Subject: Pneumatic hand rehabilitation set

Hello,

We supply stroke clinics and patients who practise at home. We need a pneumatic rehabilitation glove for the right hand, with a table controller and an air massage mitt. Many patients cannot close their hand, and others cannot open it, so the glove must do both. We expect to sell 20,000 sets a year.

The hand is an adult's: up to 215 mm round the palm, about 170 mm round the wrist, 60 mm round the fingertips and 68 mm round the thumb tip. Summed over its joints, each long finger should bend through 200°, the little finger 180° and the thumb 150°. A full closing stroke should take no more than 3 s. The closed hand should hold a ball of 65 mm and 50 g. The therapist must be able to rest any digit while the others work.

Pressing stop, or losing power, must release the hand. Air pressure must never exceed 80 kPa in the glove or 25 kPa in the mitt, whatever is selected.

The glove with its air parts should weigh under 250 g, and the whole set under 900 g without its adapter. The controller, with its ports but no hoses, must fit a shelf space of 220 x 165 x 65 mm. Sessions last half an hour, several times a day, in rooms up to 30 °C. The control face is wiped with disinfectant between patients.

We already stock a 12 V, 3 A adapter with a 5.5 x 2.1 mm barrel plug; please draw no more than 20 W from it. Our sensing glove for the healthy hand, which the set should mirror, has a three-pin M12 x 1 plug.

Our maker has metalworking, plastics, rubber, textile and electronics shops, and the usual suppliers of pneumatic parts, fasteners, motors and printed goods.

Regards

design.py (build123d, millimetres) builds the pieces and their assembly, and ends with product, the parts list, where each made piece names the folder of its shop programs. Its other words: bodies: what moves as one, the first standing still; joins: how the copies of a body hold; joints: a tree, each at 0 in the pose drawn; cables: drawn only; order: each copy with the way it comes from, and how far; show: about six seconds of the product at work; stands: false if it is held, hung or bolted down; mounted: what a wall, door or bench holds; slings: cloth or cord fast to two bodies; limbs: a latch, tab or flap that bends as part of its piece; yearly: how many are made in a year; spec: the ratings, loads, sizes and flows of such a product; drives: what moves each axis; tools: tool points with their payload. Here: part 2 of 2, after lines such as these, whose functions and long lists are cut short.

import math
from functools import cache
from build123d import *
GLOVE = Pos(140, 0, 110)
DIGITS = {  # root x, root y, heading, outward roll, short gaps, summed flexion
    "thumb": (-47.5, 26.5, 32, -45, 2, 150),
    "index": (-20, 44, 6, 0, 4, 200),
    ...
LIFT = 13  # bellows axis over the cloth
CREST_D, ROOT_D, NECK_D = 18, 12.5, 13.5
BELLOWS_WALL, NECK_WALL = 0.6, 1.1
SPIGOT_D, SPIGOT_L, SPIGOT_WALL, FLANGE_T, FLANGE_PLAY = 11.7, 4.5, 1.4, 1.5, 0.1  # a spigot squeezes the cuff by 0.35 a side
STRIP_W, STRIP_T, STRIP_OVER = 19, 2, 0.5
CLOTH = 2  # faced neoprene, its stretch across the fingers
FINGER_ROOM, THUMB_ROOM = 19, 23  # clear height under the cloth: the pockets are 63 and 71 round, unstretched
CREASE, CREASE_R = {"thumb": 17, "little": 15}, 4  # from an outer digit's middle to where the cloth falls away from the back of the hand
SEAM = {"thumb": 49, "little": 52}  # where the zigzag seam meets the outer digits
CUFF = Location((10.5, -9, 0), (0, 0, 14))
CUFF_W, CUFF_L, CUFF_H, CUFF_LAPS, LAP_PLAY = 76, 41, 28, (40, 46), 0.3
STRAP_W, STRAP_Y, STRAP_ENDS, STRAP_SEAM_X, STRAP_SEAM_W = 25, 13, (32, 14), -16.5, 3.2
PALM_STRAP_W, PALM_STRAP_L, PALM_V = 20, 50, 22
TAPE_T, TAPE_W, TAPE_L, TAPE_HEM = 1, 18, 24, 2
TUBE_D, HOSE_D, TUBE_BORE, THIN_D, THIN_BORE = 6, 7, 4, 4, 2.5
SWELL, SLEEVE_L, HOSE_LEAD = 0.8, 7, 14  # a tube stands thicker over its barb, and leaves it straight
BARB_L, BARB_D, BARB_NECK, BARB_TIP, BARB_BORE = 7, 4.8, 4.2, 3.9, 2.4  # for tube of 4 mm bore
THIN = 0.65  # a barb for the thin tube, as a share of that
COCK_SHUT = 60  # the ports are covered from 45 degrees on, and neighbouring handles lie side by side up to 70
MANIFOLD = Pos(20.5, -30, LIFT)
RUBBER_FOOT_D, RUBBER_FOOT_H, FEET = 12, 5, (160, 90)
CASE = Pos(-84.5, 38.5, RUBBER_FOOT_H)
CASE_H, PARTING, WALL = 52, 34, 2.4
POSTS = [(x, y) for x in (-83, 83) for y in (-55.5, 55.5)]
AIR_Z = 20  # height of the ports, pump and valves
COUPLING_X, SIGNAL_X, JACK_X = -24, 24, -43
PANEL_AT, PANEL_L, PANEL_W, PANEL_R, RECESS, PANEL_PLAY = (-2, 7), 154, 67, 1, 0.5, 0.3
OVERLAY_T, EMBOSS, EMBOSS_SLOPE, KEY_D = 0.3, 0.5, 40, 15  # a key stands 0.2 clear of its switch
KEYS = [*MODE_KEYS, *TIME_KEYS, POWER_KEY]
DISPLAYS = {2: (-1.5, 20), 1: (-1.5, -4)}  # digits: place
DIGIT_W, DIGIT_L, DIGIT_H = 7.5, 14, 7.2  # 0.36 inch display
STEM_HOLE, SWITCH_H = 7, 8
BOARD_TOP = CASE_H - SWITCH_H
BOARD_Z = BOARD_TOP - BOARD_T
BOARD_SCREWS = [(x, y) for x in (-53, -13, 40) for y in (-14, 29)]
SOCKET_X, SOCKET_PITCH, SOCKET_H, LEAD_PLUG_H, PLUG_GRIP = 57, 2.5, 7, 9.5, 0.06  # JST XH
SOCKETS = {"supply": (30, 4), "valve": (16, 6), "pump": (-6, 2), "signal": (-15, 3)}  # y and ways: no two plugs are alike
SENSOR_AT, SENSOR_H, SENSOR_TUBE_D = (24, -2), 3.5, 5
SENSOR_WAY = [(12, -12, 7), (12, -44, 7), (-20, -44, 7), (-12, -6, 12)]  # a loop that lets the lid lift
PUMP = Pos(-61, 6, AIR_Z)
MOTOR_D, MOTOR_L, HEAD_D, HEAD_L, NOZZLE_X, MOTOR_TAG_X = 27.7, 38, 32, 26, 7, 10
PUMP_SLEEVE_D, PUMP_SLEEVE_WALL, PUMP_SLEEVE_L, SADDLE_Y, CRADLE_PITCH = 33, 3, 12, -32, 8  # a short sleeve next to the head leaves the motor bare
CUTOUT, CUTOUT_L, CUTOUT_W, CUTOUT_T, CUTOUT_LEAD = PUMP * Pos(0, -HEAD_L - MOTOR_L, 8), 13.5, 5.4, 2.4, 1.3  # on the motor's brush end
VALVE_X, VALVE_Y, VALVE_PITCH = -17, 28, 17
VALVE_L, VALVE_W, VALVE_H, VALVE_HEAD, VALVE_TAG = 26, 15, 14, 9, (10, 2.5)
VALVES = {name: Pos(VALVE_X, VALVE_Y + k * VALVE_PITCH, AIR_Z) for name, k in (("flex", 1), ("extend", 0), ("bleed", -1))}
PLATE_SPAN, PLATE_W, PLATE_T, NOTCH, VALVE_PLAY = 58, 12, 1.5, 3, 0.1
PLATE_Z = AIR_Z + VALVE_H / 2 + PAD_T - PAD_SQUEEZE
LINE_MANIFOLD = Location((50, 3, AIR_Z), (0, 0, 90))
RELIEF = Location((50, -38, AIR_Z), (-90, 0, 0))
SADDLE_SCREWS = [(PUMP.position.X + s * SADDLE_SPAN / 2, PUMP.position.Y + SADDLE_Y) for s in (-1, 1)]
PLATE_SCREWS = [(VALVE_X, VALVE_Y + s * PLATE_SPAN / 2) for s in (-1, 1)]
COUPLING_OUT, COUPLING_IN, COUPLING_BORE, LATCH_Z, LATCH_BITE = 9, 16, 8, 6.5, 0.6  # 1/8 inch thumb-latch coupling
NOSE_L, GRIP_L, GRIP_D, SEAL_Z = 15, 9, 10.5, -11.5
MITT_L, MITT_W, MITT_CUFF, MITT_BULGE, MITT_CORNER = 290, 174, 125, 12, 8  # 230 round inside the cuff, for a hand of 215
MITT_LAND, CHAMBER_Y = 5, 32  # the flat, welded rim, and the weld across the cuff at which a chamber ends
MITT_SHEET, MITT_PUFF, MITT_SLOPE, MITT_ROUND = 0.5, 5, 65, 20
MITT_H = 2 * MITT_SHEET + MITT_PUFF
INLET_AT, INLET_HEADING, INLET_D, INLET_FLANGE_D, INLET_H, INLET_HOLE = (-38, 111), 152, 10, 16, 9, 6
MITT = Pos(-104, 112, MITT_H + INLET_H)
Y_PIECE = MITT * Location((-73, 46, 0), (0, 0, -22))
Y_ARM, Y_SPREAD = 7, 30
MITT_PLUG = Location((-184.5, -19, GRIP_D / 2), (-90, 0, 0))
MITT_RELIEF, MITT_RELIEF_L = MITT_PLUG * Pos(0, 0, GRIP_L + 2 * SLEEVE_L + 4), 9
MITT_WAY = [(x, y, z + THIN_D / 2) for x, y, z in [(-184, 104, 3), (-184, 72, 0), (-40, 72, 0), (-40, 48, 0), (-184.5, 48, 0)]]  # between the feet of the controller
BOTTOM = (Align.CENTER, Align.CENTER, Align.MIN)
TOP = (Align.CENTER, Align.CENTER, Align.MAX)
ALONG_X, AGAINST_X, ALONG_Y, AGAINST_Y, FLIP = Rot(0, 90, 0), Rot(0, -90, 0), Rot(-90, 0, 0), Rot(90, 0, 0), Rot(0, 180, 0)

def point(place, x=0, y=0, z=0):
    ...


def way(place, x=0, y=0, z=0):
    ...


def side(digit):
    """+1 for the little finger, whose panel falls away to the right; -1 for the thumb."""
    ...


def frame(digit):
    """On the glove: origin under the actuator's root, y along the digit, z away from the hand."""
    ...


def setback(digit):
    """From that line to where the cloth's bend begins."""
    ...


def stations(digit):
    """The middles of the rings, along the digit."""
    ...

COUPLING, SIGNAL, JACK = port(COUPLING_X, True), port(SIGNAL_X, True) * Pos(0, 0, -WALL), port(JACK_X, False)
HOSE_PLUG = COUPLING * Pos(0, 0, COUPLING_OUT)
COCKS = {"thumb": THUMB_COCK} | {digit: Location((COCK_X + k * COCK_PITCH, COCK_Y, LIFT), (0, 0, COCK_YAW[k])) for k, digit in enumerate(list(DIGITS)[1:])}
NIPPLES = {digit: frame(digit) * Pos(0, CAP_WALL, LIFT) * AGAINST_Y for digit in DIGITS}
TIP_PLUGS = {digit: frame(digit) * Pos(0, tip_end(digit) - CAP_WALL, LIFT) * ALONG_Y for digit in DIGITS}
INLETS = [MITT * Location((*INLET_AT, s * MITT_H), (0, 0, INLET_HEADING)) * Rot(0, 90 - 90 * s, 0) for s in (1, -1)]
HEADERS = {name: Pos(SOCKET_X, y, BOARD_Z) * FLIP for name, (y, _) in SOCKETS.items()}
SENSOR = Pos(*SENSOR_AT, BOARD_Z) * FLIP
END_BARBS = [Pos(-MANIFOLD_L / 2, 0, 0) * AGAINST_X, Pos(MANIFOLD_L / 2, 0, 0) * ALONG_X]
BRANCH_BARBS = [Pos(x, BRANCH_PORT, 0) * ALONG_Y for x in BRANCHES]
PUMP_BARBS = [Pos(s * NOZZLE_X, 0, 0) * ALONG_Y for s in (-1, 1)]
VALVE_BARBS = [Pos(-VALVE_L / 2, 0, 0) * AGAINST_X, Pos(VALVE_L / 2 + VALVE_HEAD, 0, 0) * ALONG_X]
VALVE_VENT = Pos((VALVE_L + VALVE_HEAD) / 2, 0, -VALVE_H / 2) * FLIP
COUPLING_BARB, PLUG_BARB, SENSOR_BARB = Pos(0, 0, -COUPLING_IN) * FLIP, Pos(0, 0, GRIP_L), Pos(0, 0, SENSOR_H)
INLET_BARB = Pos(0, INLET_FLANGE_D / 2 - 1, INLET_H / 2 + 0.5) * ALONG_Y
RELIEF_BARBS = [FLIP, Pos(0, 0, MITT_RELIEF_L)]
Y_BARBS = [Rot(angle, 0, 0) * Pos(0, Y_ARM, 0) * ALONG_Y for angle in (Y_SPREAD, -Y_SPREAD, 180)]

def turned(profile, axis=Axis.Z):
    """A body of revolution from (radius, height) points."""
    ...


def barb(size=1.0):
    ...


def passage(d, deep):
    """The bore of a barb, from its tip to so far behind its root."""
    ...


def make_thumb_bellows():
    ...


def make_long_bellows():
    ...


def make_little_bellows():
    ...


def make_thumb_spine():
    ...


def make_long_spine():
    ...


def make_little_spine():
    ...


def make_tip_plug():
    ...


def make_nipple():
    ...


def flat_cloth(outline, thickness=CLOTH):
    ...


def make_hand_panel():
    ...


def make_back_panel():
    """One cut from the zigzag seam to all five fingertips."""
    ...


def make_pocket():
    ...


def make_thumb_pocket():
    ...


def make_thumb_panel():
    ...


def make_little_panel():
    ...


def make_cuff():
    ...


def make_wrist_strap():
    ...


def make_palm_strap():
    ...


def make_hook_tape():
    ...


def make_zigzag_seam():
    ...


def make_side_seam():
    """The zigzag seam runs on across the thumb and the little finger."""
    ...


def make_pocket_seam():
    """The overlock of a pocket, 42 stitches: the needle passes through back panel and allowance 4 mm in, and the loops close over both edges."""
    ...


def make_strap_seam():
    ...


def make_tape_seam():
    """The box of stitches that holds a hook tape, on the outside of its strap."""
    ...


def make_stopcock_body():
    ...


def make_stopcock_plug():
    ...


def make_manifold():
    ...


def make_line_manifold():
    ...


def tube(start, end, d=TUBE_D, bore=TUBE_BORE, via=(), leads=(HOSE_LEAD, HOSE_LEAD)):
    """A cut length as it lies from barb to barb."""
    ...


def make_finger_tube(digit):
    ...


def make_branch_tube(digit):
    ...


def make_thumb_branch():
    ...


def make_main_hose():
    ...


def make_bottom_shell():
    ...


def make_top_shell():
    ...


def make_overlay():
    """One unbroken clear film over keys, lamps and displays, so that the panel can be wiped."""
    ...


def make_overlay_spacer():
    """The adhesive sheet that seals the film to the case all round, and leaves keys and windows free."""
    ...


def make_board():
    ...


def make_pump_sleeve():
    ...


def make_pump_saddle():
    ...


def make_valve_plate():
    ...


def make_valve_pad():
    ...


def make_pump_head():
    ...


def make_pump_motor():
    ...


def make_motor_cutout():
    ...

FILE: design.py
def solenoid_valve(through):
    with BuildPart() as valve:
        Box(VALVE_L, VALVE_W, VALVE_H)
        Box(VALVE_L - 3, VALVE_W, VALVE_H - 3, mode=Mode.SUBTRACT)  # the yoke, with the coil in it
        Cylinder(VALVE_H / 2 - 1.7, VALVE_L, rotation=(0, 90, 0))
        with Locations(((VALVE_L + VALVE_HEAD) / 2, 0, 0)):
            Box(VALVE_HEAD, VALVE_W - 2, VALVE_H)
        with Locations(*[(VALVE_TAG[0], s * VALVE_TAG[1], VALVE_H / 2) for s in (-1, 1)]):
            Box(2, 0.5, 3, align=BOTTOM)
        with Locations(VALVE_VENT):
            Cylinder(2, 3, align=BOTTOM)
        with Locations(*VALVE_BARBS[not through:]):
            add(barb())
        with Locations(VALVE_BARBS[1]):
            add(passage(BARB_BORE, VALVE_HEAD + VALVE_L + BARB_L if through else 4), mode=Mode.SUBTRACT)
    return valve.part


def make_air_valve():
    return solenoid_valve(True)


def make_bleed_valve():
    return solenoid_valve(False)


def make_silencer():
    return turned([(1.95, 0), (4, 0), (4, 6), (3, 7), (0, 7), (0, 4), (1.95, 4)])


def make_relief_valve():
    with BuildPart() as valve:
        add(turned([(0, 0), (4, 0), (5, -1), (5, -12), (3.5, -12), (3.5, -16), (0, -16)]))
        add(barb())
        add(passage(BARB_BORE, 3), mode=Mode.SUBTRACT)
    return valve.part


def make_line_tube(name):
    ends = {
        "outlet": (PUMP * PUMP_BARBS[0], VALVES["flex"] * VALVE_BARBS[0]),
        "inlet": (PUMP * PUMP_BARBS[1], VALVES["extend"] * VALVE_BARBS[0]),
        "flex": (VALVES["flex"] * VALVE_BARBS[1], LINE_MANIFOLD * END_BARBS[1]),
        "extend": (VALVES["extend"] * VALVE_BARBS[1], LINE_MANIFOLD * BRANCH_BARBS[3]),
        "bleed": (VALVES["bleed"] * VALVE_BARBS[1], LINE_MANIFOLD * BRANCH_BARBS[2]),
        "coupling": (LINE_MANIFOLD * BRANCH_BARBS[0], COUPLING * COUPLING_BARB),
        "relief": (LINE_MANIFOLD * END_BARBS[0], RELIEF),
    }
    return tube(*ends[name])


def make_sensor_tube():
    return tube(LINE_MANIFOLD * BRANCH_BARBS[1], SENSOR * SENSOR_BARB, SENSOR_TUBE_D, THIN_BORE, via=SENSOR_WAY)


def make_pressure_sensor():
    with BuildPart() as sensor:
        Box(7, 7, SENSOR_H, align=BOTTOM)
        with Locations(SENSOR_BARB):
            add(barb(THIN))
            add(passage(1.2, 1), mode=Mode.SUBTRACT)
    return sensor.part


def make_key_switch():
    with BuildPart() as switch:
        Box(6, 6, 3.5, align=BOTTOM)
        Cylinder(1.75, SWITCH_H, align=BOTTOM)
        chamfer(switch.edges().group_by(Axis.Z)[-1], 0.15)
        with GridLocations(0, 4.5, 1, 2):
            Box(9, 0.7, 0.3, align=BOTTOM)
    return switch.part


def display(digits):
    with BuildPart() as block:
        Box(digits * DIGIT_W, DIGIT_L, DIGIT_H, align=BOTTOM)
        with BuildSketch(Plane.XY.offset(DIGIT_H)):  # seven segments a digit
            with GridLocations(DIGIT_W, 0, digits, 1):
                with GridLocations(0, 4.1, 1, 3):
                    Rectangle(3.2, 0.8)
                with GridLocations(4.3, 4.1, 2, 2):
                    Rectangle(0.8, 3.4)
        extrude(amount=-0.3, mode=Mode.SUBTRACT)
    return block.part


def make_time_display():
    return display(2)


def make_level_display():
    return display(1)


def header(name):
    with BuildPart() as socket:
        Box(SOCKETS[name][1] * SOCKET_PITCH + 2.4, 5.8, SOCKET_H, align=BOTTOM)
        add(lead_plug(name, PLUG_GRIP), mode=Mode.SUBTRACT)
    return socket.part


def lead_plug(name, less=0):
    with BuildPart(mode=Mode.PRIVATE) as plug:
        with BuildSketch(Plane.XY.offset(2)):
            Rectangle(SOCKETS[name][1] * SOCKET_PITCH + 0.8 - less, 4.2 - less)
            with Locations((0, 2.1)):  # key
                Rectangle(1.2, 1.6)
        extrude(amount=LEAD_PLUG_H - 2)
    return plug.part


def tapping_screw(d, length, head_d, head_h):
    with BuildPart() as screw:
        add(turned([(0, -length), (0.1 * d, -length), (d / 2, 0.8 * d - length), (d / 2, 0), (head_d / 2, 0), (head_d / 2, 0.58 * head_h), (0.33 * head_d, head_h), (0, head_h)]))
        with Locations((0, 0, head_h)):
            for turn in (0, 90):
                Box(d, 0.22 * d, head_h, rotation=(0, 0, turn), mode=Mode.SUBTRACT)
    return screw.part


def make_case_screw():
    return tapping_screw(2.9, 9.5, 5.5, 2.4)


def make_board_screw():
    return tapping_screw(2.2, 6.5, 4.2, 1.8)


def make_rubber_foot():
    return turned([(0, 0), (RUBBER_FOOT_D / 2, 0), (RUBBER_FOOT_D / 2 - 1, -RUBBER_FOOT_H), (0, -RUBBER_FOOT_H)])


# ---------------------------------------------------------------- controller: ports
def panel_nut(d, across, height):
    with BuildPart() as nut:
        with BuildSketch():
            RegularPolygon(across / 2, 6, major_radius=False)
            Circle(d / 2, mode=Mode.SUBTRACT)
        extrude(amount=height)
    return nut.part


def make_port_nut():
    return panel_nut(12, 14, 2)


def make_jack_nut():
    return panel_nut(8, 13, 4)


def make_power_jack():  # 5.5 x 2.1 barrel socket
    return turned([(0, 0.5), (1, 0.5), (1, -8), (2.9, -8), (2.9, 2), (5, 2), (5, 0), (4, 0), (4, -8), (3.25, -8), (3.25, -13), (0, -13)])


SIGNAL_PINS, SIGNAL_CUP = [(2.7 * math.cos(math.radians(a)), 2.7 * math.sin(math.radians(a))) for a in (150, 270, 30)], -10
SIGNAL_KEY = (0, 4.8, -6.5)


def make_signal_socket():  # GX12, for the sensing glove
    with BuildPart() as shell:
        add(turned([(4.8, -6.5), (6, -6.5), (6, -2), (7.5, -2), (7.5, 0), (6, 0), (6, 9.1), (5.6, 9.5), (4.8, 9.5)]))
        with Locations(SIGNAL_KEY):
            Box(2.2, 1.2, 16, align=BOTTOM, mode=Mode.SUBTRACT)
    return shell.part


def make_signal_insert():
    with BuildPart() as insert:
        add(turned([(0, -6.5), (4.8, -6.5), (4.8, 1), (0, 1)]))
        with Locations(SIGNAL_KEY):
            Box(2.2, 1.2, 7.5, align=BOTTOM)
        with Locations(*[(*at, SIGNAL_CUP) for at in SIGNAL_PINS]):
            Cylinder(0.5, 17.5, align=BOTTOM)
    return insert.part


def make_coupling():
    with BuildPart() as body:
        with BuildSketch():
            RectangleRounded(14, 14, 4)
        extrude(amount=COUPLING_OUT)
        with BuildSketch(Plane.XY.offset(COUPLING_OUT)):  # ears beside the latch
            RectangleRounded(16, 10, 2)
        extrude(amount=-1.5)
        add(turned([(0, 0), (6, 0), (6, -11), (3.5, -COUPLING_IN), (0, -COUPLING_IN)]))
        with Locations(COUPLING_BARB):
            add(barb())
            add(passage(BARB_BORE, COUPLING_IN), mode=Mode.SUBTRACT)
        with Locations((0, 0, COUPLING_OUT)):
            Hole(COUPLING_BORE / 2, NOSE_L + 0.5)
        with Locations((0, 0, LATCH_Z)):  # the latch's slot
            Box(11.2, 14, 1.1, mode=Mode.SUBTRACT)
    return body.part


def make_latch():
    with BuildPart() as latch:
        with Locations((0, 1.5, LATCH_Z)):
            Box(11, 14, 1)
        with Locations((0, LATCH_BITE, 0)):
            Hole(COUPLING_BORE / 2)
        with BuildSketch(Plane.XZ.offset(-8.5)):  # thumb pad
            with Locations((0, COUPLING_OUT / 2 + 0.5)):
                RectangleRounded(10, 8, 3)
        extrude(amount=-1)
    return latch.part


def coupling_plug(size):
    nose, groove, catch = COUPLING_BORE / 2 - 0.05, 2.8, LATCH_Z - COUPLING_OUT
    with BuildPart() as plug:
        add(turned([(0, -NOSE_L), (nose - 0.8, -NOSE_L), (nose, 1.5 - NOSE_L), (nose, SEAL_Z - 1), (groove, SEAL_Z - 1), (groove, SEAL_Z + 1), (nose, SEAL_Z + 1),
                    (nose, catch - 0.6), (nose - 0.8, catch - 0.6), (nose - 0.8, catch + 0.6), (nose, catch + 0.6), (nose, 0), (GRIP_D / 2, 0), (GRIP_D / 2, GRIP_L - 3), (3.5, GRIP_L), (0, GRIP_L)]))
        with Locations(PLUG_BARB):
            add(barb(size))
            add(passage(BARB_BORE * size, GRIP_L + NOSE_L), mode=Mode.SUBTRACT)
    return plug.part


def make_hose_plug():
    return coupling_plug(1.0)


def make_mitt_plug():
    return coupling_plug(THIN)


def make_plug_seal():
    with BuildPart() as seal:
        Torus(3.5, 0.75)
    return seal.part


# ---------------------------------------------------------------- mitt
def mitt_outline(inset=0):
    radius = MITT_W / 2
    centre = MITT_L - radius
    corner = Vector(MITT_CUFF / 2, MITT_BULGE)
    reach = corner - Vector(0, centre)
    tangent = math.atan2(reach.Y, reach.X) + math.acos(radius / reach.length)
    x, y = radius * math.cos(tangent), centre + radius * math.sin(tangent)
    with BuildSketch(mode=Mode.PRIVATE) as outline:
        with BuildLine():
            ThreePointArc((x, y), (0, MITT_L), (-x, y))
            Line((-x, y), (-corner.X, corner.Y))
            ThreePointArc((-corner.X, corner.Y), (0, 0), corner)
            Line(corner, (x, y))
        make_face()
        fillet(outline.vertices().group_by(Axis.Y)[0], MITT_CORNER)
        if inset:
            offset(amount=-inset)
    return outline.sketch


def chamber_outline(inset):
    with BuildSketch(mode=Mode.PRIVATE) as outline:
        add(mitt_outline(inset))
        Rectangle(MITT_W, 2 * (CHAMBER_Y + inset - MITT_LAND), mode=Mode.SUBTRACT)
        fillet(outline.vertices().group_by(Axis.Y)[0], 1.5 * MITT_ROUND - inset)
    return outline.sketch


def cushion(under):
    """One chamber of the mitt, so far under its skin."""
    with BuildPart(mode=Mode.PRIVATE) as body:
        with BuildSketch(Plane.XY.offset(MITT_SHEET - under)):
            add(chamber_outline(MITT_LAND + under * math.tan(math.radians(45 - MITT_SLOPE / 2))))
        extrude(amount=MITT_PUFF, taper=MITT_SLOPE)
        fillet(body.faces().sort_by(Axis.Z)[-1].edges(), MITT_ROUND - under)
    return body.part


def mitt_skin(hand):
    """Its flat rim lies on the liner, coating to coating."""
    with BuildPart() as skin:
        extrude(mitt_outline(), amount=MITT_SHEET, dir=(0, 0, 1))
        add(cushion(0))
        add(cushion(MITT_SHEET), mode=Mode.SUBTRACT)
        with Locations((hand * INLET_AT[0], INLET_AT[1])):
            Hole(INLET_HOLE / 2)
    return skin.part


def make_mitt_front():
    return mitt_skin(1)


def make_mitt_back():
    return mitt_skin(-1)


def make_mitt_liner():  # the hand slides in between the two
    return flat_cloth(mitt_outline(), MITT_SHEET)


def make_mitt_inlet():
    with BuildPart() as inlet:
        add(turned([(0, 0), (INLET_FLANGE_D / 2, 0), (INLET_FLANGE_D / 2, 0.8), (INLET_D / 2, 0.8), (INLET_D / 2, INLET_H - 1), (INLET_D / 2 - 1, INLET_H), (0, INLET_H)]))
        with Locations(INLET_BARB):
            Cylinder(TUBE_D / 2, INLET_D / 2, align=TOP)
            add(barb())
            add(passage(BARB_BORE, INLET_D / 2 + 1), mode=Mode.SUBTRACT)
        Cylinder(INLET_HOLE / 2, INLET_H - 1.5, align=BOTTOM, mode=Mode.SUBTRACT)
    return inlet.part


def make_y_piece():
    arms = list(zip(Y_BARBS, (1, 1, THIN)))
    with BuildPart() as fork:
        Sphere(TUBE_D / 2 + 0.5)
        for place, size in arms:
            with Locations(place):
                Cylinder(TUBE_D / 2 * size, Y_ARM, align=TOP)
                add(barb(size))
        for place, size in arms:
            with Locations(place):
                add(passage(BARB_BORE * size, Y_ARM), mode=Mode.SUBTRACT)
        Sphere(TUBE_BORE / 2, mode=Mode.SUBTRACT)
    return fork.part


def make_mitt_relief():  # limits the mitt's pressure whatever key is pressed
    with BuildPart() as valve:
        Cylinder(TUBE_D / 2, MITT_RELIEF_L, align=BOTTOM)
        with Locations(Pos(0, 0, MITT_RELIEF_L / 2) * AGAINST_Y):  # the spring's housing stands up
            add(turned([(0, -3.5), (4, -3.5), (4, 9), (3, 9), (3, 12), (0, 12)]))
        with Locations(*RELIEF_BARBS):
            add(barb(THIN))
            add(passage(BARB_BORE * THIN, MITT_RELIEF_L / 2), mode=Mode.SUBTRACT)
    return valve.part


def make_mitt_tube(k):
    start, end, lead = Y_PIECE * Y_BARBS[k], INLETS[k] * INLET_BARB, HOSE_LEAD / 2
    middle = (point(start, z=SLEEVE_L + lead) + point(end, z=SLEEVE_L + lead)) / 2
    return tube(start, end, HOSE_D, via=[middle], leads=(lead, lead))


def make_mitt_hose():  # it plugs into the coupling in place of the glove's
    return tube(Y_PIECE * Y_BARBS[2], MITT_RELIEF * RELIEF_BARBS[1], THIN_D, THIN_BORE, via=MITT_WAY, leads=(HOSE_LEAD, HOSE_LEAD / 2))


def make_mitt_stub():
    return tube(MITT_PLUG * PLUG_BARB, MITT_RELIEF * RELIEF_BARBS[0], THIN_D, THIN_BORE)


# ---------------------------------------------------------------- assembly
FRAMES = [GLOVE * frame(digit) for digit in DIGITS]


def each(places, part):
    return [place * part for place in places]


if __name__ == "__main__":
    wrist, palm = GLOVE * CUFF, GLOVE * CUFF * Pos(0, CUFF_L + PALM_V / 2, -CUFF_H)
    tapes = [wrist * Pos(-8, STRAP_Y + STRAP_W / 2, -CUFF_H), palm * Pos(-15, 0, TAPE_T)]
    axes, tips = [place * Pos(0, 0, LIFT) for place in FRAMES], [place * Pos(0, stations(digit)[-1], 0) for place, digit in zip(FRAMES, DIGITS)]
    pockets = [tip * Pos(0, 0, -CLOTH) for tip in tips]
    side_seams = [GLOVE * frame(digit) * Location((-side(digit) * (CREASE[digit] - setback(digit)), SEAM[digit], 0), (0, 0, -90 * side(digit))) for digit in CREASE]
    screws = [Pos(*at, PARTING - WALL) * FLIP for at in POSTS] + [Pos(*at, AIR_Z + WALL) for at in SADDLE_SCREWS] + [Pos(*at, PLATE_Z + PLATE_T) for at in PLATE_SCREWS]
    assembly = Compound(children=[
        GLOVE * make_hand_panel(),  # Hand panel-1
        GLOVE * make_back_panel(),  # Back panel-1
        GLOVE * make_zigzag_seam(),  # Zigzag seam-1
        GLOVE * frame("thumb") * make_thumb_panel(),  # Thumb panel-1
        GLOVE * frame("little") * make_little_panel(),  # Little panel-1
        wrist * make_cuff(),  # Cuff-1
        wrist * Pos(0, STRAP_Y, 0) * make_wrist_strap(),  # Wrist strap-1
        palm * Pos(-7, 0, 0) * make_palm_strap(),  # Palm strap-1
        *each(tapes, make_hook_tape()),  # Hook tape
        *each([tape * Pos(0, 0, -TAPE_T - CLOTH) for tape in tapes], make_tape_seam()),  # Tape seam
        wrist * Pos(STRAP_SEAM_X, STRAP_Y, CLOTH) * make_strap_seam(),  # Strap seam-1
        *each(side_seams, make_side_seam()),  # Side seam
        pockets[0] * make_thumb_pocket(),  # Thumb pocket-1
        *each(pockets[1:], make_pocket()),  # Pocket
        *each(tips, make_pocket_seam()),  # Pocket seam
        FRAMES[0] * make_thumb_spine(),  # Thumb spine-1
        *each(FRAMES[1:-1], make_long_spine()),  # Long spine
        FRAMES[-1] * make_little_spine(),  # Little spine-1
        axes[0] * make_thumb_bellows(),  # Thumb bellows-1
        *each(axes[1:-1], make_long_bellows()),  # Long bellows
        axes[-1] * make_little_bellows(),  # Little bellows-1
        *each([GLOVE * place for place in TIP_PLUGS.values()], make_tip_plug()),  # Tip plug
        *each([GLOVE * place for place in NIPPLES.values()], make_nipple()),  # Nipple
        *each([GLOVE * place for place in COCKS.values()], make_stopcock_body()),  # Stopcock body
        *each([GLOVE * place for place in COCKS.values()], make_stopcock_plug()),  # Stopcock plug
        GLOVE * MANIFOLD * make_manifold(),  # Manifold-1
        CASE * LINE_MANIFOLD * make_line_manifold(),  # Line manifold-1
        GLOVE * make_finger_tube("thumb"),  # Thumb tube-1
        GLOVE * make_finger_tube("index"),  # Index tube-1
        GLOVE * make_finger_tube("middle"),  # Middle tube-1
        GLOVE * make_finger_tube("ring"),  # Ring tube-1
        GLOVE * make_finger_tube("little"),  # Little tube-1
        GLOVE * make_thumb_branch(),  # Thumb branch-1
        GLOVE * make_branch_tube("index"),  # Index branch-1
        GLOVE * make_branch_tube("middle"),  # Middle branch-1
        GLOVE * make_branch_tube("ring"),  # Ring branch-1
        GLOVE * make_branch_tube("little"),  # Little branch-1
        Pos() * make_main_hose(),  # Main hose-1
        CASE * HOSE_PLUG * make_hose_plug(),  # Hose plug-1
        *each([place * Pos(0, 0, SEAL_Z) for place in (CASE * HOSE_PLUG, MITT_PLUG)], make_plug_seal()),  # Plug seal
        CASE * make_bottom_shell(),  # Bottom shell-1
        CASE * make_top_shell(),  # Top shell-1
        CASE * Pos(0, 0, CASE_H - RECESS) * make_overlay_spacer(),  # Overlay spacer-1
        CASE * Pos(0, 0, CASE_H - OVERLAY_T) * make_overlay(),  # Overlay-1
        *each([CASE * place for place in GridLocations(*FEET, 2, 2)], make_rubber_foot()),  # Rubber foot
        *each([CASE * place for place in screws], make_case_screw()),  # Case screw
        CASE * Pos(0, 0, BOARD_Z) * make_board(),  # Board-1
        *each([CASE * Pos(*at, BOARD_Z) * FLIP for at in BOARD_SCREWS], make_board_screw()),  # Board screw
        *each([CASE * Pos(*at, BOARD_TOP) for at in KEYS], make_key_switch()),  # Key switch
        CASE * Pos(*DISPLAYS[2], BOARD_TOP) * make_time_display(),  # Time display-1
        CASE * Pos(*DISPLAYS[1], BOARD_TOP) * make_level_display(),  # Level display-1
        CASE * SENSOR * make_pressure_sensor(),  # Pressure sensor-1
        CASE * HEADERS["supply"] * header("supply"),  # Supply header-1
        CASE * HEADERS["supply"] * lead_plug("supply"),  # Supply plug-1
        CASE * HEADERS["valve"] * header("valve"),  # Valve header-1
        CASE * HEADERS["valve"] * lead_plug("valve"),  # Valve plug-1
        CASE * HEADERS["pump"] * header("pump"),  # Pump header-1
        CASE * HEADERS["pump"] * lead_plug("pump"),  # Pump plug-1
        CASE * HEADERS["signal"] * header("signal"),  # Signal header-1
        CASE * HEADERS["signal"] * lead_plug("signal"),  # Signal plug-1
        CASE * PUMP * make_pump_head(),  # Pump head-1
        CASE * PUMP * make_pump_motor(),  # Pump motor-1
        CASE * CUTOUT * make_motor_cutout(),  # Motor cutout-1
        CASE * PUMP * Pos(0, SADDLE_Y, 0) * ALONG_Y * make_pump_sleeve(),  # Pump sleeve-1
        CASE * PUMP * Pos(0, SADDLE_Y, 0) * make_pump_saddle(),  # Pump saddle-1
        *each([CASE * VALVES["flex"], CASE * VALVES["extend"]], make_air_valve()),  # Air valve
        CASE * VALVES["bleed"] * make_bleed_valve(),  # Bleed valve-1
        *each([CASE * place * VALVE_VENT for place in VALVES.values()], make_silencer()),  # Silencer
        CASE * Pos(VALVE_X, VALVE_Y, PLATE_Z) * make_valve_plate(),  # Valve plate-1
        CASE * Pos(VALVE_X, VALVE_Y, PLATE_Z) * make_valve_pad(),  # Valve pad-1
        CASE * RELIEF * make_relief_valve(),  # Relief valve-1
        CASE * make_line_tube("outlet"),  # Outlet tube-1
        CASE * make_line_tube("inlet"),  # Inlet tube-1
        CASE * make_line_tube("flex"),  # Flex tube-1
        CASE * make_line_tube("extend"),  # Extend tube-1
        CASE * make_line_tube("bleed"),  # Bleed tube-1
        CASE * make_line_tube("coupling"),  # Coupling tube-1
        CASE * make_line_tube("relief"),  # Relief tube-1
        CASE * make_sensor_tube(),  # Sensor tube-1
        CASE * COUPLING * make_coupling(),  # Coupling-1
        CASE * COUPLING * make_latch(),  # Latch-1
        CASE * SIGNAL * make_signal_socket(),  # Signal socket-1
        CASE * SIGNAL * make_signal_insert(),  # Signal insert-1
        *each([CASE * COUPLING * Pos(0, 0, -WALL) * FLIP, CASE * SIGNAL * Pos(0, 0, WALL)], make_port_nut()),  # Port nut
        CASE * JACK * make_power_jack(),  # Power jack-1
        CASE * JACK * Pos(0, 0, -WALL) * FLIP * make_jack_nut(),  # Jack nut-1
        MITT * Pos(0, 0, MITT_SHEET) * make_mitt_front(),  # Mitt front-1
        MITT * FLIP * Pos(0, 0, MITT_SHEET) * make_mitt_back(),  # Mitt back-1
        *each([MITT * Pos(0, 0, MITT_SHEET), MITT], make_mitt_liner()),  # Mitt liner
        *each(INLETS, make_mitt_inlet()),  # Mitt inlet
        Y_PIECE * make_y_piece(),  # Y piece-1
        Pos() * make_mitt_tube(0),  # Front mitt tube-1
        Pos() * make_mitt_tube(1),  # Back mitt tube-1
        Pos() * make_mitt_hose(),  # Mitt hose-1
        MITT_RELIEF * make_mitt_relief(),  # Mitt relief-1
        Pos() * make_mitt_stub(),  # Mitt stub-1
        MITT_PLUG * make_mitt_plug(),  # Mitt plug-1
    ])


# ---------------------------------------------------------------- product
def copy_on(digit, kind):
    """The name of a digit's spine or bellows."""
    return f"{digit.title()} {kind}-1" if digit in CREASE else f"Long {kind}-{list(DIGITS).index(digit)}"


def several(piece, count):
    return [f"{piece}-{k + 1}" for k in range(count)]


def made(name, material, finish, **more):
    return {name: {"folder": name.lower().replace(" ", "_"), "material": material, "finish": finish, **more}}


def bought(name, what, material, finish, **more):
    return {name: {"bought": what, "material": material, "finish": finish, **more}}


def thread(male, d, z0, z1):
    return [{"male": male, "d": d, "pitch": 1, "from": [0, 0, z0], "to": [0, 0, z1]}]


def put(names, toward=(0, 0, 1), travel=40, **more):
    return {"put": names if isinstance(names, list) else [names], "from": toward, "travel": travel, **more}


def threaded(*names):  # thread is stitched in, and a long tube is bent by hand and pushed onto its barbs
    return [{"put": [name], "in_place": "threaded"} for name in names]


def wire(colour, *rows, d=1.3):
    return {"d": d, "finish": f"{colour} plastic", "through": [["base", point(CASE, *at), heading] for at, heading in rows]}


BLUE_CLOTH, BLACK_CLOTH, GREY_CLOTH, BLUE, BLACK, WHITE = "#1f5fbf fabric", "#1c1c1c fabric", "#a3afbd fabric", "#2456e0 plastic", "#161616 plastic", "#f2f2f4 plastic"
LINE_TUBES = [f"{name} tube" for name in ("Outlet", "Inlet", "Flex", "Extend", "Bleed", "Coupling", "Relief")]
pieces = {}
for name in ("Hand panel", "Thumb panel", "Little panel", "Cuff", "Hook tape"):
    pieces |= made(name, "fabric", BLACK_CLOTH)

for name in ("Back panel", "Pocket", "Thumb pocket", "Wrist strap", "Palm strap"):
    pieces |= made(name, "fabric", BLUE_CLOTH)
for name in ("Mitt front", "Mitt back", "Mitt liner"):
    pieces |= made(name, "fabric", GREY_CLOTH)
# The spines are of TPU of 75 Shore A, and the bellows of silicone of 80 Shore A, about 8.5 MPa
for name in ("Thumb", "Long", "Little"):
    pieces |= made(f"{name} spine", "TPU", BLUE) | made(f"{name} bellows", "silicone", "black rubber")
for name in ("Top shell", "Bottom shell"):
    pieces |= made(name, "ABS", "#ebe8e0 plastic")
for name in [f"{digit.title()} {part}" for digit in DIGITS for part in ("tube", "branch")]:
    d = HOSE_D if name == "Thumb branch" else TUBE_D
    pieces |= bought(name, f"silicone tube {d} x {TUBE_BORE}, cut to length", "silicone", BLACK, tube=d)
for name in LINE_TUBES:
    pieces |= bought(name, f"silicone tube {TUBE_D} x {TUBE_BORE}, cut to length", "silicone", "#dfe3e0 plastic", tube=TUBE_D)
for name, d in (("Sensor tube", SENSOR_TUBE_D), ("Mitt hose", THIN_D), ("Mitt stub", THIN_D)):
    pieces |= bought(name, f"silicone tube {d} x {THIN_BORE}, cut to length", "silicone", BLACK, tube=d)
for name in ("Main hose", "Front mitt tube", "Back mitt tube"):
    pieces |= bought(name, f"silicone tube {HOSE_D} x {TUBE_BORE}, cut to length", "silicone", BLACK, tube=HOSE_D)
for name, (_, ways) in SOCKETS.items():
    pieces |= bought(f"{name.title()} header", f"JST XH header, {ways} pins, 3 A", "PA6", WHITE, grams=round(0.1 * ways + 0.1, 1))
    pieces |= bought(f"{name.title()} plug", f"JST XH plug, {ways} pins, 3 A", "PA6", WHITE, grams=round(0.1 * ways, 1))
WORKING_KPA, RELIEF_KPA, MITT_KPA = 70, 80, 25  # the controller's limit, and the most that the relief valves of line and mitt allow at full flow
RELIEF_OPENS, MITT_OPENS = 75, 20  # where these valves begin to open
COCK_UNIT = "plastic air stopcock with two 4 mm barbs, venting its front barb when shut, 2 bar, greased taper plug with a friction torque of 0.02 N m"
PUMP_UNIT, COUPLING_UNIT = "diaphragm air pump 12 V 13 W, 5 L/min, +100 and -60 kPa", "thumb-latch air coupling 1/8 inch, panel body with 4 mm barb"
SIGNAL_UNIT = "round panel socket M12 x 1, 3 pins, 125 V, 5 A"
pieces |= {
    **made("Nipple", "PP", BLACK), **made("Tip plug", "PP", BLACK), **made("Manifold", "PP", BLACK), **made("Line manifold", "PP", BLACK),
    **made("Overlay", "PET", "clear"), **made("Overlay spacer", "PET", "#c9c7cf plastic"), **made("Board", "FR4", "green"), **made("Pump sleeve", "rubber EPDM", "black rubber"),
    **made("Pump saddle", "ABS", BLACK), **made("Valve plate", "galvanised steel DX51D", "zinc steel"), **made("Valve pad", "foam", "black rubber"),
    **bought("Zigzag seam", "polyester sewing thread", "fabric", BLACK_CLOTH, grams=0.1),
    **bought("Side seam", "polyester sewing thread, black zigzag", "fabric", BLACK_CLOTH, grams=0.02),
    **bought("Pocket seam", "polyester sewing thread, blue overlock", "fabric", "#16407f fabric", grams=0.1),
    **bought("Tape seam", "polyester sewing thread, box stitch", "fabric", "#16407f fabric", grams=0.02),
    **bought("Strap seam", "polyester sewing thread, zigzag", "fabric", "#16407f fabric", grams=0.02),
    **bought("Stopcock body", COCK_UNIT, "PP", WHITE, grams=0.9), **bought("Stopcock plug", COCK_UNIT, "acetal", WHITE, grams=1.3),
    **bought("Hose plug", "coupling insert 1/8 inch with 4 mm barb", "acetal", WHITE, grams=2),
    **bought("Mitt plug", "coupling insert 1/8 inch with 2.5 mm barb", "acetal", WHITE, grams=2),
    **bought("Plug seal", "O-ring 5.5 x 1.5", "rubber NBR", "black rubber"),
    **bought("Coupling", COUPLING_UNIT, "acetal", "#d8d8d4 plastic", grams=4, threads=thread(True, 12, 0, -11)),
    **bought("Latch", COUPLING_UNIT, "stainless steel", "#4a4a48 paint", grams=1.4),
    **bought("Signal socket", SIGNAL_UNIT, "zinc alloy, nickel plated", "nickel", grams=5.2, threads=thread(True, 12, 0, 9.5)),
    **bought("Signal insert", SIGNAL_UNIT, "phenolic", BLACK, grams=0.9),
    **bought("Port nut", "panel nut M12 x 1", "brass, nickel plated", "nickel", grams=1, threads=thread(False, 12, 0, 2)),
    **bought("Pump head", PUMP_UNIT, "ABS", WHITE, grams=22), **bought("Pump motor", PUMP_UNIT, "steel", "zinc steel", grams=68),
    **bought("Motor cutout", "miniature bimetal thermal cut-out switch, normally closed, opens at 85 C, contacts of 50 milliohm rated for 3 A", "PBT", WHITE, grams=0.4),
    **bought("Air valve", "miniature solenoid air valve 3/2, 12 V 2.4 W", "steel", "zinc steel", grams=26),
    **bought("Bleed valve", "miniature solenoid air valve 2/2, normally open, 12 V 2.4 W", "steel", "zinc steel", grams=25),
    **bought("Silencer", "push-on foam silencer 8 x 7", "foam", "dark grey plastic", grams=0.1),
    **bought("Relief valve", f"spring relief valve, 3 mm seat, opens at {RELIEF_OPENS} +-3 kPa, 5 L/min below {RELIEF_KPA} kPa, with 4 mm barb", "acetal", WHITE, grams=2),
    **bought("Mitt relief", f"in-line spring relief valve, 3 mm seat, opens at {MITT_OPENS} +-3 kPa, 5 L/min below {MITT_KPA} kPa, with two 2.5 mm barbs", "acetal", WHITE, grams=1.5),
    **bought("Pressure sensor", "pressure sensor XGZP6859D, -100 to 100 kPa, 5 V", "PPS", BLACK, grams=0.5),
    **bought("Key switch", f"tactile switch 6 x 6 x {SWITCH_H}, surface mount, 1.6 N", "PA6", BLACK, grams=0.3),
    **bought("Time display", "red LED display, 0.36 inch, 2 digits, common cathode", "epoxy", BLACK, inside="#e8261c plastic", grams=1.8),
    **bought("Level display", "red LED display, 0.36 inch, 1 digit, common cathode", "epoxy", BLACK, inside="#e8261c plastic", grams=0.9),
    **bought("Mitt inlet", "weld-on air inlet elbow with 4 mm barb", "TPU", "#3a3634 plastic", grams=0.9),
    **bought("Y piece", "barbed reducing Y connector 4 x 4 x 2.5 mm", "PP", WHITE, grams=0.7),
    "Power jack": {"bought": "JACK 5.5x2.1"}, "Jack nut": {"bought": "ISO4035 M8x1"}, "Rubber foot": {"bought": f"FOOT {RUBBER_FOOT_D}x{RUBBER_FOOT_H}"},
    "Case screw": {"bought": "TAPPING 2.9x9.5"}, "Board screw": {"bought": "TAPPING 2.2x6.5"},
}

# A bellows of 169 mm2 pushes 12 mm over the middle of the strip: 0.14 N m at the working pressure, 0.16 at the relief's, and 0.10 opening at -50 kPa.
# Walls and strip take more of it as the digit curls, and give it back in opening: 0.055 N m is left for the hand at 160 degrees, and 0.02 at 200.
# There the 23 folds of a long finger open by 2.9 mm each on the outside, and their roots strain 40%, a fifth of what tears the silicone; they stay round at -60 kPa.
BELLOWS_AREA, LEVER = math.pi / 4 * ((CREST_D + ROOT_D) / 2 - BELLOWS_WALL) ** 2, LIFT - STRIP_T / 2
RATED, PEAK = [round(kpa * BELLOWS_AREA * LEVER / 1e6, 2) for kpa in (WORKING_KPA, RELIEF_KPA)]
STROKE_SECONDS = 3  # 95 mL grow by 45 and reach the working pressure, as the pump's flow falls from 5 to 1.5 L/min; the 1 s and 2 s levels stop short
GRASP = {"thumb": 55, "index": 105, "middle": 110, "ring": 110, "little": 100}  # degrees in a grip
PINCH = {"thumb": 65, "index": 95}  # and where the two pads meet
CURL = {"thumb": 56, "index": 74, "middle": 60, "ring": 68, "little": 70}  # the middle of each curl, along its digit
TIP_GIVE = 5  # degrees
KNUCKLES_Y, THUMB_WEB_X = 104, -62  # beyond these the back panel leaves the hand, and bends with the digits
FLAPS = {"thumb": (-130, THUMB_WEB_X, 50, 140), "little": (57.5, 110, KNUCKLES_Y, 180), "ring": (21.5, 70, KNUCKLES_Y, 240),
         "middle": (-13.5, 21.5, KNUCKLES_Y, 240), "index": (THUMB_WEB_X, -13.5, KNUCKLES_Y, 240)}  # left, right, back and front of each digit's cloth

limbs = [{"name": digit, "of": "Back panel-1", "box": [[x0, y0, -40], [x1, y1, 5]], "with": [copy_on(digit, "spine"), copy_on(digit, "bellows")],
          "at": point(GLOVE * frame(digit), 0, CURL[digit], -CLOTH / 2), "axis": way(frame(digit), x=-1), "range": [0, DIGITS[digit][5]]} for digit, (x0, x1, y0, y1) in FLAPS.items()]
bodies, joints, drives, slings, tools, flows = {"base": []}, [], [], [], [], []
joins = [[a, b, "sew"] for a, b in [
    ("Back panel-1", "Hand panel-1"), ("Zigzag seam-1", "Hand panel-1"), ("Zigzag seam-1", "Back panel-1"), ("Thumb panel-1", "Hand panel-1"), ("Little panel-1", "Hand panel-1"),
    ("Side seam-1", "Thumb panel-1"), ("Side seam-1", "Back panel-1"), ("Side seam-2", "Little panel-1"), ("Side seam-2", "Back panel-1"),
    ("Cuff-1", "Hand panel-1"), ("Thumb panel-1", "Cuff-1"), ("Little panel-1", "Cuff-1"), ("Wrist strap-1", "Cuff-1"), ("Hook tape-1", "Wrist strap-1"),
    ("Palm strap-1", "Little panel-1"), ("Hook tape-2", "Palm strap-1"), ("Tape seam-1", "Wrist strap-1"), ("Tape seam-2", "Palm strap-1"), ("Strap seam-1", "Wrist strap-1")]]
sewing = [put("Hand panel-1"), put("Back panel-1"), *threaded("Zigzag seam-1"), put("Cuff-1", way(CUFF, y=-1)), put("Thumb panel-1", (-1, 0, 0)),
          put("Little panel-1", (1, 0, 0)), put("Hook tape-1", (0, 0, -1)), put("Wrist strap-1", way(CUFF, y=-1)), put("Hook tape-2", (0, 0, -1)), put("Palm strap-1", (0, 0, -1)),
          *threaded("Side seam-1", "Side seam-2", "Tape seam-1", "Tape seam-2", "Strap seam-1")]
fitting = []
for n, (digit, place) in enumerate(zip(DIGITS, FRAMES), 1):
    name, along, up, end, flexion = digit.title(), way(place, y=1), way(place, z=1), stations(digit)[-1], DIGITS[digit][5]
    strip, hose, nipple, stopper, tip = copy_on(digit, "spine"), copy_on(digit, "bellows"), f"Nipple-{n}", f"Tip plug-{n}", f"{digit} tip"
    sheath, hem = "Thumb pocket-1" if digit == "thumb" else f"Pocket-{n - 1}", f"Pocket seam-{n}"
    bodies[tip] = [stopper, sheath, hem]
    # The opening stroke pulls with 12 N at each end of a bellows; its beads, backed by the spigots, stand 0.95 deep behind the square shoulders of the caps
    joins += [[nipple, hose, "press"], [stopper, hose, "press"], [hose, strip, "snap"], [strip, digit, "glue"], [strip, f"{name} panel-1" if digit in CREASE else "Hand panel-1", "glue"]]
    joins += [[sheath, digit, "sew"], [hem, sheath, "sew"]]
    # The fingertip gives a little in its soft pocket; cloth, spine and bellows curve from the hand to it
    joints += [{"name": f"{digit} give", "type": "hinge", "on": digit, "moves": tip, "at": point(place, 0, end, -CLOTH), "axis": way(place, x=1), "range": [0, TIP_GIVE], "flexes": sheath}]
    drives += [{"joint": digit, "by": [nipple, hose], "rated": RATED, "peak": PEAK, "speed": round(flexion / STROKE_SECONDS)}]
    slings += [[part, "base", tip] for part in (digit, strip, hose)]
    sewing += [put(sheath, -up), *threaded(hem)]
    tools += [{"on": sheath, "at": point(place, 0, end, -CLOTH - FINGER_ROOM / 2), "payload_kg": 0.05}]

    cock, body, plug = GLOVE * COCKS[digit], f"Stopcock body-{n}", f"Stopcock plug-{n}"
    bodies[f"{digit} handle"] = [plug]
    joints += [{"name": f"{digit} stopcock", "type": "hinge", "on": "base", "moves": f"{digit} handle", "at": cock.position, "axis": way(cock, z=1), "holds_by": [plug, body]}]
    joins += [[f"{name} tube-1", nipple, "press"], [f"{name} tube-1", body, "press"], [f"{name} branch-1", body, "press"], [f"{name} branch-1", "Manifold-1", "press"]]
    # The empty bellows folds flat lengthwise, and is drawn wet through one ring after another, with about 10 N against the 150 that tear it.
    # Then plug and nipple go into its cuffs, the soft caps are bent back and pushed over the beads, and the finished actuator is tested for leaks.
    steps = [put(strip), *threaded(hose), put(stopper, along, SPIGOT_L), put(nipple, -along, SPIGOT_L), put(f"{name} tube-1", -along, 20)]
    fitting += [{"group": f"{digit} actuator", "steps": steps}, put(f"@{digit} actuator", up), put([body, plug], way(cock, y=-1), 10)]
    fitting += [put(f"{name} branch-1", way(cock, y=-1), 10)] * (digit != "thumb")
    flows += [{"of": "air", "bar": RELIEF_KPA / 100, "in": point(CASE * PUMP * PUMP_BARBS[0], z=BARB_L / 2), "out": point(place, 0, end, LIFT),
               "open": {f"{digit} stopcock": 0}, "shut": {f"{digit} stopcock": COCK_SHUT}, "bore": 2}]
flows += [{"of": "air", "bar": MITT_KPA / 100, "in": point(MITT_PLUG, z=1 - NOSE_L), "out": point(MITT, 0, MITT_L / 2, hand * MITT_H / 2), "bore": 1.4} for hand in (1, -1)]

joins += [[a, b, "press"] for a, b in [
    ("Main hose-1", "Manifold-1"), ("Main hose-1", "Hose plug-1"), ("Plug seal-1", "Hose plug-1"), ("Plug seal-1", "Coupling-1"), ("Plug seal-2", "Mitt plug-1"),
    ("Outlet tube-1", "Pump head-1"), ("Outlet tube-1", "Air valve-1"), ("Inlet tube-1", "Pump head-1"), ("Inlet tube-1", "Air valve-2"), ("Flex tube-1", "Air valve-1"),
    ("Extend tube-1", "Air valve-2"), ("Bleed tube-1", "Bleed valve-1"), ("Coupling tube-1", "Coupling-1"), ("Relief tube-1", "Relief valve-1"), ("Sensor tube-1", "Pressure sensor-1"),
    *[(f"{name}-1", "Line manifold-1") for name in (*LINE_TUBES[2:], "Sensor tube")], *zip(several("Silencer", 3), ("Air valve-1", "Air valve-2", "Bleed valve-1")),
    ("Pump sleeve-1", "Pump motor-1"), *[(f"{name.title()} plug-1", f"{name.title()} header-1") for name in SOCKETS],
    ("Front mitt tube-1", "Mitt inlet-1"), ("Back mitt tube-1", "Mitt inlet-2"), ("Front mitt tube-1", "Y piece-1"), ("Back mitt tube-1", "Y piece-1"), ("Mitt hose-1", "Y piece-1"),
    ("Mitt hose-1", "Mitt relief-1"), ("Mitt stub-1", "Mitt relief-1"), ("Mitt stub-1", "Mitt plug-1")]]
ON_TOP = [*several("Key switch", len(KEYS)), "Time display-1", "Level display-1"]
BENEATH = [*[f"{name.title()} header-1" for name in SOCKETS], "Pressure sensor-1"]
joins += [[name, "Board-1", "solder"] for name in ON_TOP + BENEATH]
joins += [["Overlay-1", "Overlay spacer-1", "glue"], ["Overlay spacer-1", "Top shell-1", "glue"], ["Valve pad-1", "Valve plate-1", "glue"], ["Motor cutout-1", "Pump motor-1", "glue"],
          *[[name, "Bottom shell-1", "glue"] for name in several("Rubber foot", 4)]]
# Each chamber is welded round its flat rim, and the two to each other except across the cuff
joins += [[a, b, "weld"] for a, b in [("Mitt front-1", "Mitt liner-1"), ("Mitt liner-1", "Mitt liner-2"), ("Mitt back-1", "Mitt liner-2"), ("Mitt inlet-1", "Mitt front-1"), ("Mitt inlet-2", "Mitt back-1")]]

DOWN, UP, LEFT, RIGHT, FRONT = (0, 0, -1), (0, 0, 1), (-1, 0, 0), (1, 0, 0), (0, -1, 0)
controller = [
    put("Bottom shell-1"),
    put(["Coupling-1", "Latch-1"], way(COUPLING, z=1)), put("Port nut-1", way(COUPLING, z=-1), 25),
    put(["Signal socket-1", "Signal insert-1"], way(SIGNAL, z=-1), 15), put("Port nut-2", way(SIGNAL, z=1)),
    put("Power jack-1", way(JACK, z=1)), put("Jack nut-1", way(JACK, z=-1), 15),
    {"group": "pump", "steps": [put(["Pump head-1", "Pump motor-1"]), put("Pump sleeve-1", FRONT), put("Motor cutout-1", FRONT)]}, put("@pump"), put("Pump saddle-1"),
    {"group": "valves", "steps": [put(["Air valve-1", "Air valve-2", "Bleed valve-1"]), put(several("Silencer", 3), DOWN)]}, put("@valves"),
    {"group": "clamp", "steps": [put("Valve plate-1"), put("Valve pad-1", DOWN)]}, put("@clamp"),
    put(several("Case screw", 8)[4:]), put("Line manifold-1"), *threaded(*[f"{name}-1" for name in (*LINE_TUBES, "Sensor tube")]), put("Relief valve-1", FRONT, 8),
    {"group": "lid", "steps": [
        put("Top shell-1"), {"group": "board", "steps": [put("Board-1"), put(ON_TOP), put(BENEATH, DOWN)]}, put("@board", DOWN),
        put(several("Board screw", len(BOARD_SCREWS)), DOWN), put("Overlay spacer-1"), put("Overlay-1"), put([f"{name.title()} plug-1" for name in SOCKETS], DOWN)]},
    put("@lid"),  # the plugs and the sensor's tube go on while the lid is held over the case, on their slack
    put(several("Case screw", 4), DOWN), put(several("Rubber foot", 4), DOWN),
]
mitt = [{"group": "back chamber", "steps": [put("Mitt back-1"), put("Mitt inlet-2", DOWN), put("Mitt liner-2")]}, put("@back chamber"),
        {"group": "front chamber", "steps": [put("Mitt front-1"), put("Mitt inlet-1"), put("Mitt liner-1", DOWN)]}, put("@front chamber"),
        put("Y piece-1", LEFT), *threaded("Front mitt tube-1", "Back mitt tube-1", "Mitt hose-1"),
        put("Mitt relief-1", FRONT), put("Mitt stub-1", FRONT), put("Mitt plug-1", FRONT), put("Plug seal-2", FRONT)]
order = [
    *sewing, *fitting, put("Manifold-1", FRONT), *threaded("Thumb branch-1"),
    {"group": "controller", "steps": controller}, put("@controller", LEFT, 60),
    {"group": "plug", "steps": [put("Hose plug-1"), put("Plug seal-1", way(COUPLING, z=-1))]}, put("@plug", way(COUPLING, z=1), aside={"Latch-1": way(COUPLING, y=-LATCH_BITE)}),
    *threaded("Main hose-1"), {"group": "mitt", "steps": mitt}, put("@mitt", LEFT, 60),
]

# Rails: 12 V from a 3 A adapter through the jack, J1 and Q1, which blocks a reversed one; behind it F1 (holds 2 A cold and 1.45 at 60 C) feeds the pump,
# and F2 (holds 0.75 A, trips at 1.5) the valves and the regulator, which gives 5 V, 0.1 A for the controller, keys, displays and sensors.
# Pump, 1.1 A: Q2, J3, and the cut-out on its motor. Flex, extend and bleed valves, 0.2 A each: Q3, Q4, Q5, J2. Sensing glove: J4, to an analogue input. Pressure sensor: on the board.
# Q2 to Q5 return through Q6, which a latch holds on. Only the start key sets it; the stop and power keys clear it without the controller,
# so that the pump halts and the bleed valve falls open, as it does without power, even if the program hangs or a driver is shorted.
# In use the pressure builds from nothing in each stroke, so the pump takes 0.7 A on average, and the coils are held at half their current: 12 W and 22 K.
# The bare motor, over the inlet, then stays near 75 C; its cut-out acts if it stalls or the vents are covered.
PLUG_Z, RUN_Z, LOOP_X, LOOP_Z = BOARD_Z - LEAD_PLUG_H, 28, 84, 12


def lead(socket, pin, hand):
    """From a plug round a loop of slack, which lets the lid lift 70 mm, and back under the row of plugs."""
    x, y = SOCKET_X + pin * SOCKET_PITCH, SOCKETS[socket][0]
    middle, back = (x + LOOP_X) / 2, y + hand * 4.5 + pin * 1.5
    return [((x, y, PLUG_Z), DOWN), ((middle, y + pin * 1.5, LOOP_Z), RIGHT), ((LOOP_X, (y + back + pin * 1.5) / 2, (LOOP_Z + RUN_Z) / 2), UP), ((middle, back, RUN_Z), LEFT), ((SOCKET_X - 10, back, RUN_Z), LEFT)]


MOTOR_TAGS = [point(PUMP, s * MOTOR_TAG_X, -HEAD_L - MOTOR_L - 2.5, 1.4) for s in (-1, 1)]
CUTOUT_PINS = [point(CUTOUT, CUTOUT_L / 2 + 1, -CUTOUT_T / 2, s * CUTOUT_LEAD) for s in (-1, 1)]
cables = []
for s, colour in ((1, "red"), (-1, "black")):
    cables += [wire(colour, *lead("supply", 1.5 * s, 1), ((10, 50 - s, 36), LEFT), ((JACK_X + 12, 49 - s, 35), LEFT), ((JACK_X + 1.5 * s, 47, 28), DOWN), (point(JACK, -1.5 * s, 2, -13), (0, 1, -0.5)))]
    for k, valve in enumerate(VALVES.values()):
        cables += [wire(colour, *lead("valve", 2 - 2 * k + s / 2, 1), (point(valve, VALVE_TAG[0] + 1, s * VALVE_TAG[1], VALVE_H / 2 + 2), LEFT))]
    cables += [wire(colour, *lead("pump", s / 2, -1), ((-10, -48 + s, 33), (-1, -0.4, 0)), ((-42 + 10 * s, -58 + s, 39), LEFT), (CUTOUT_PINS[1], (-1, 0, -0.5)) if s > 0 else (MOTOR_TAGS[0], DOWN))]
cables += [wire("red", (CUTOUT_PINS[0], RIGHT), (MOTOR_TAGS[1], DOWN))]
for k, colour in enumerate(("red", "white", "black")):
    cables += [wire(colour, *lead("signal", 1 - k, -1), (point(SIGNAL, *SIGNAL_PINS[k], SIGNAL_CUP), FRONT), d=1.1)]

rest = dict.fromkeys(DIGITS, 0)
product = {
    "name": "Pneumatic hand rehabilitation glove with controller and massage mitt",
    "yearly": 20000,
    "pieces": pieces, "bodies": bodies, "joins": joins, "joints": joints, "limbs": limbs, "drives": drives, "slings": slings, "tools": tools, "cables": cables, "order": order,
    "show": [
        {"move": GRASP, "seconds": 2}, {"move": rest, "seconds": 2}, {"move": {f"{digit} stopcock": COCK_SHUT for digit in DIGITS if digit not in PINCH}, "seconds": 0.5},
        {"move": PINCH, "seconds": 2},
    ],
    "stands": False, "mounted": ["Cuff-1", *several("Rubber foot", 4), "Mitt inlet-2"],  # nothing is fastened down: the wearer's wrist carries the glove, and the rest lies on the table
    "spec": {"grams": 780, "volts": 12, "watts": 20, "flows": flows},
}
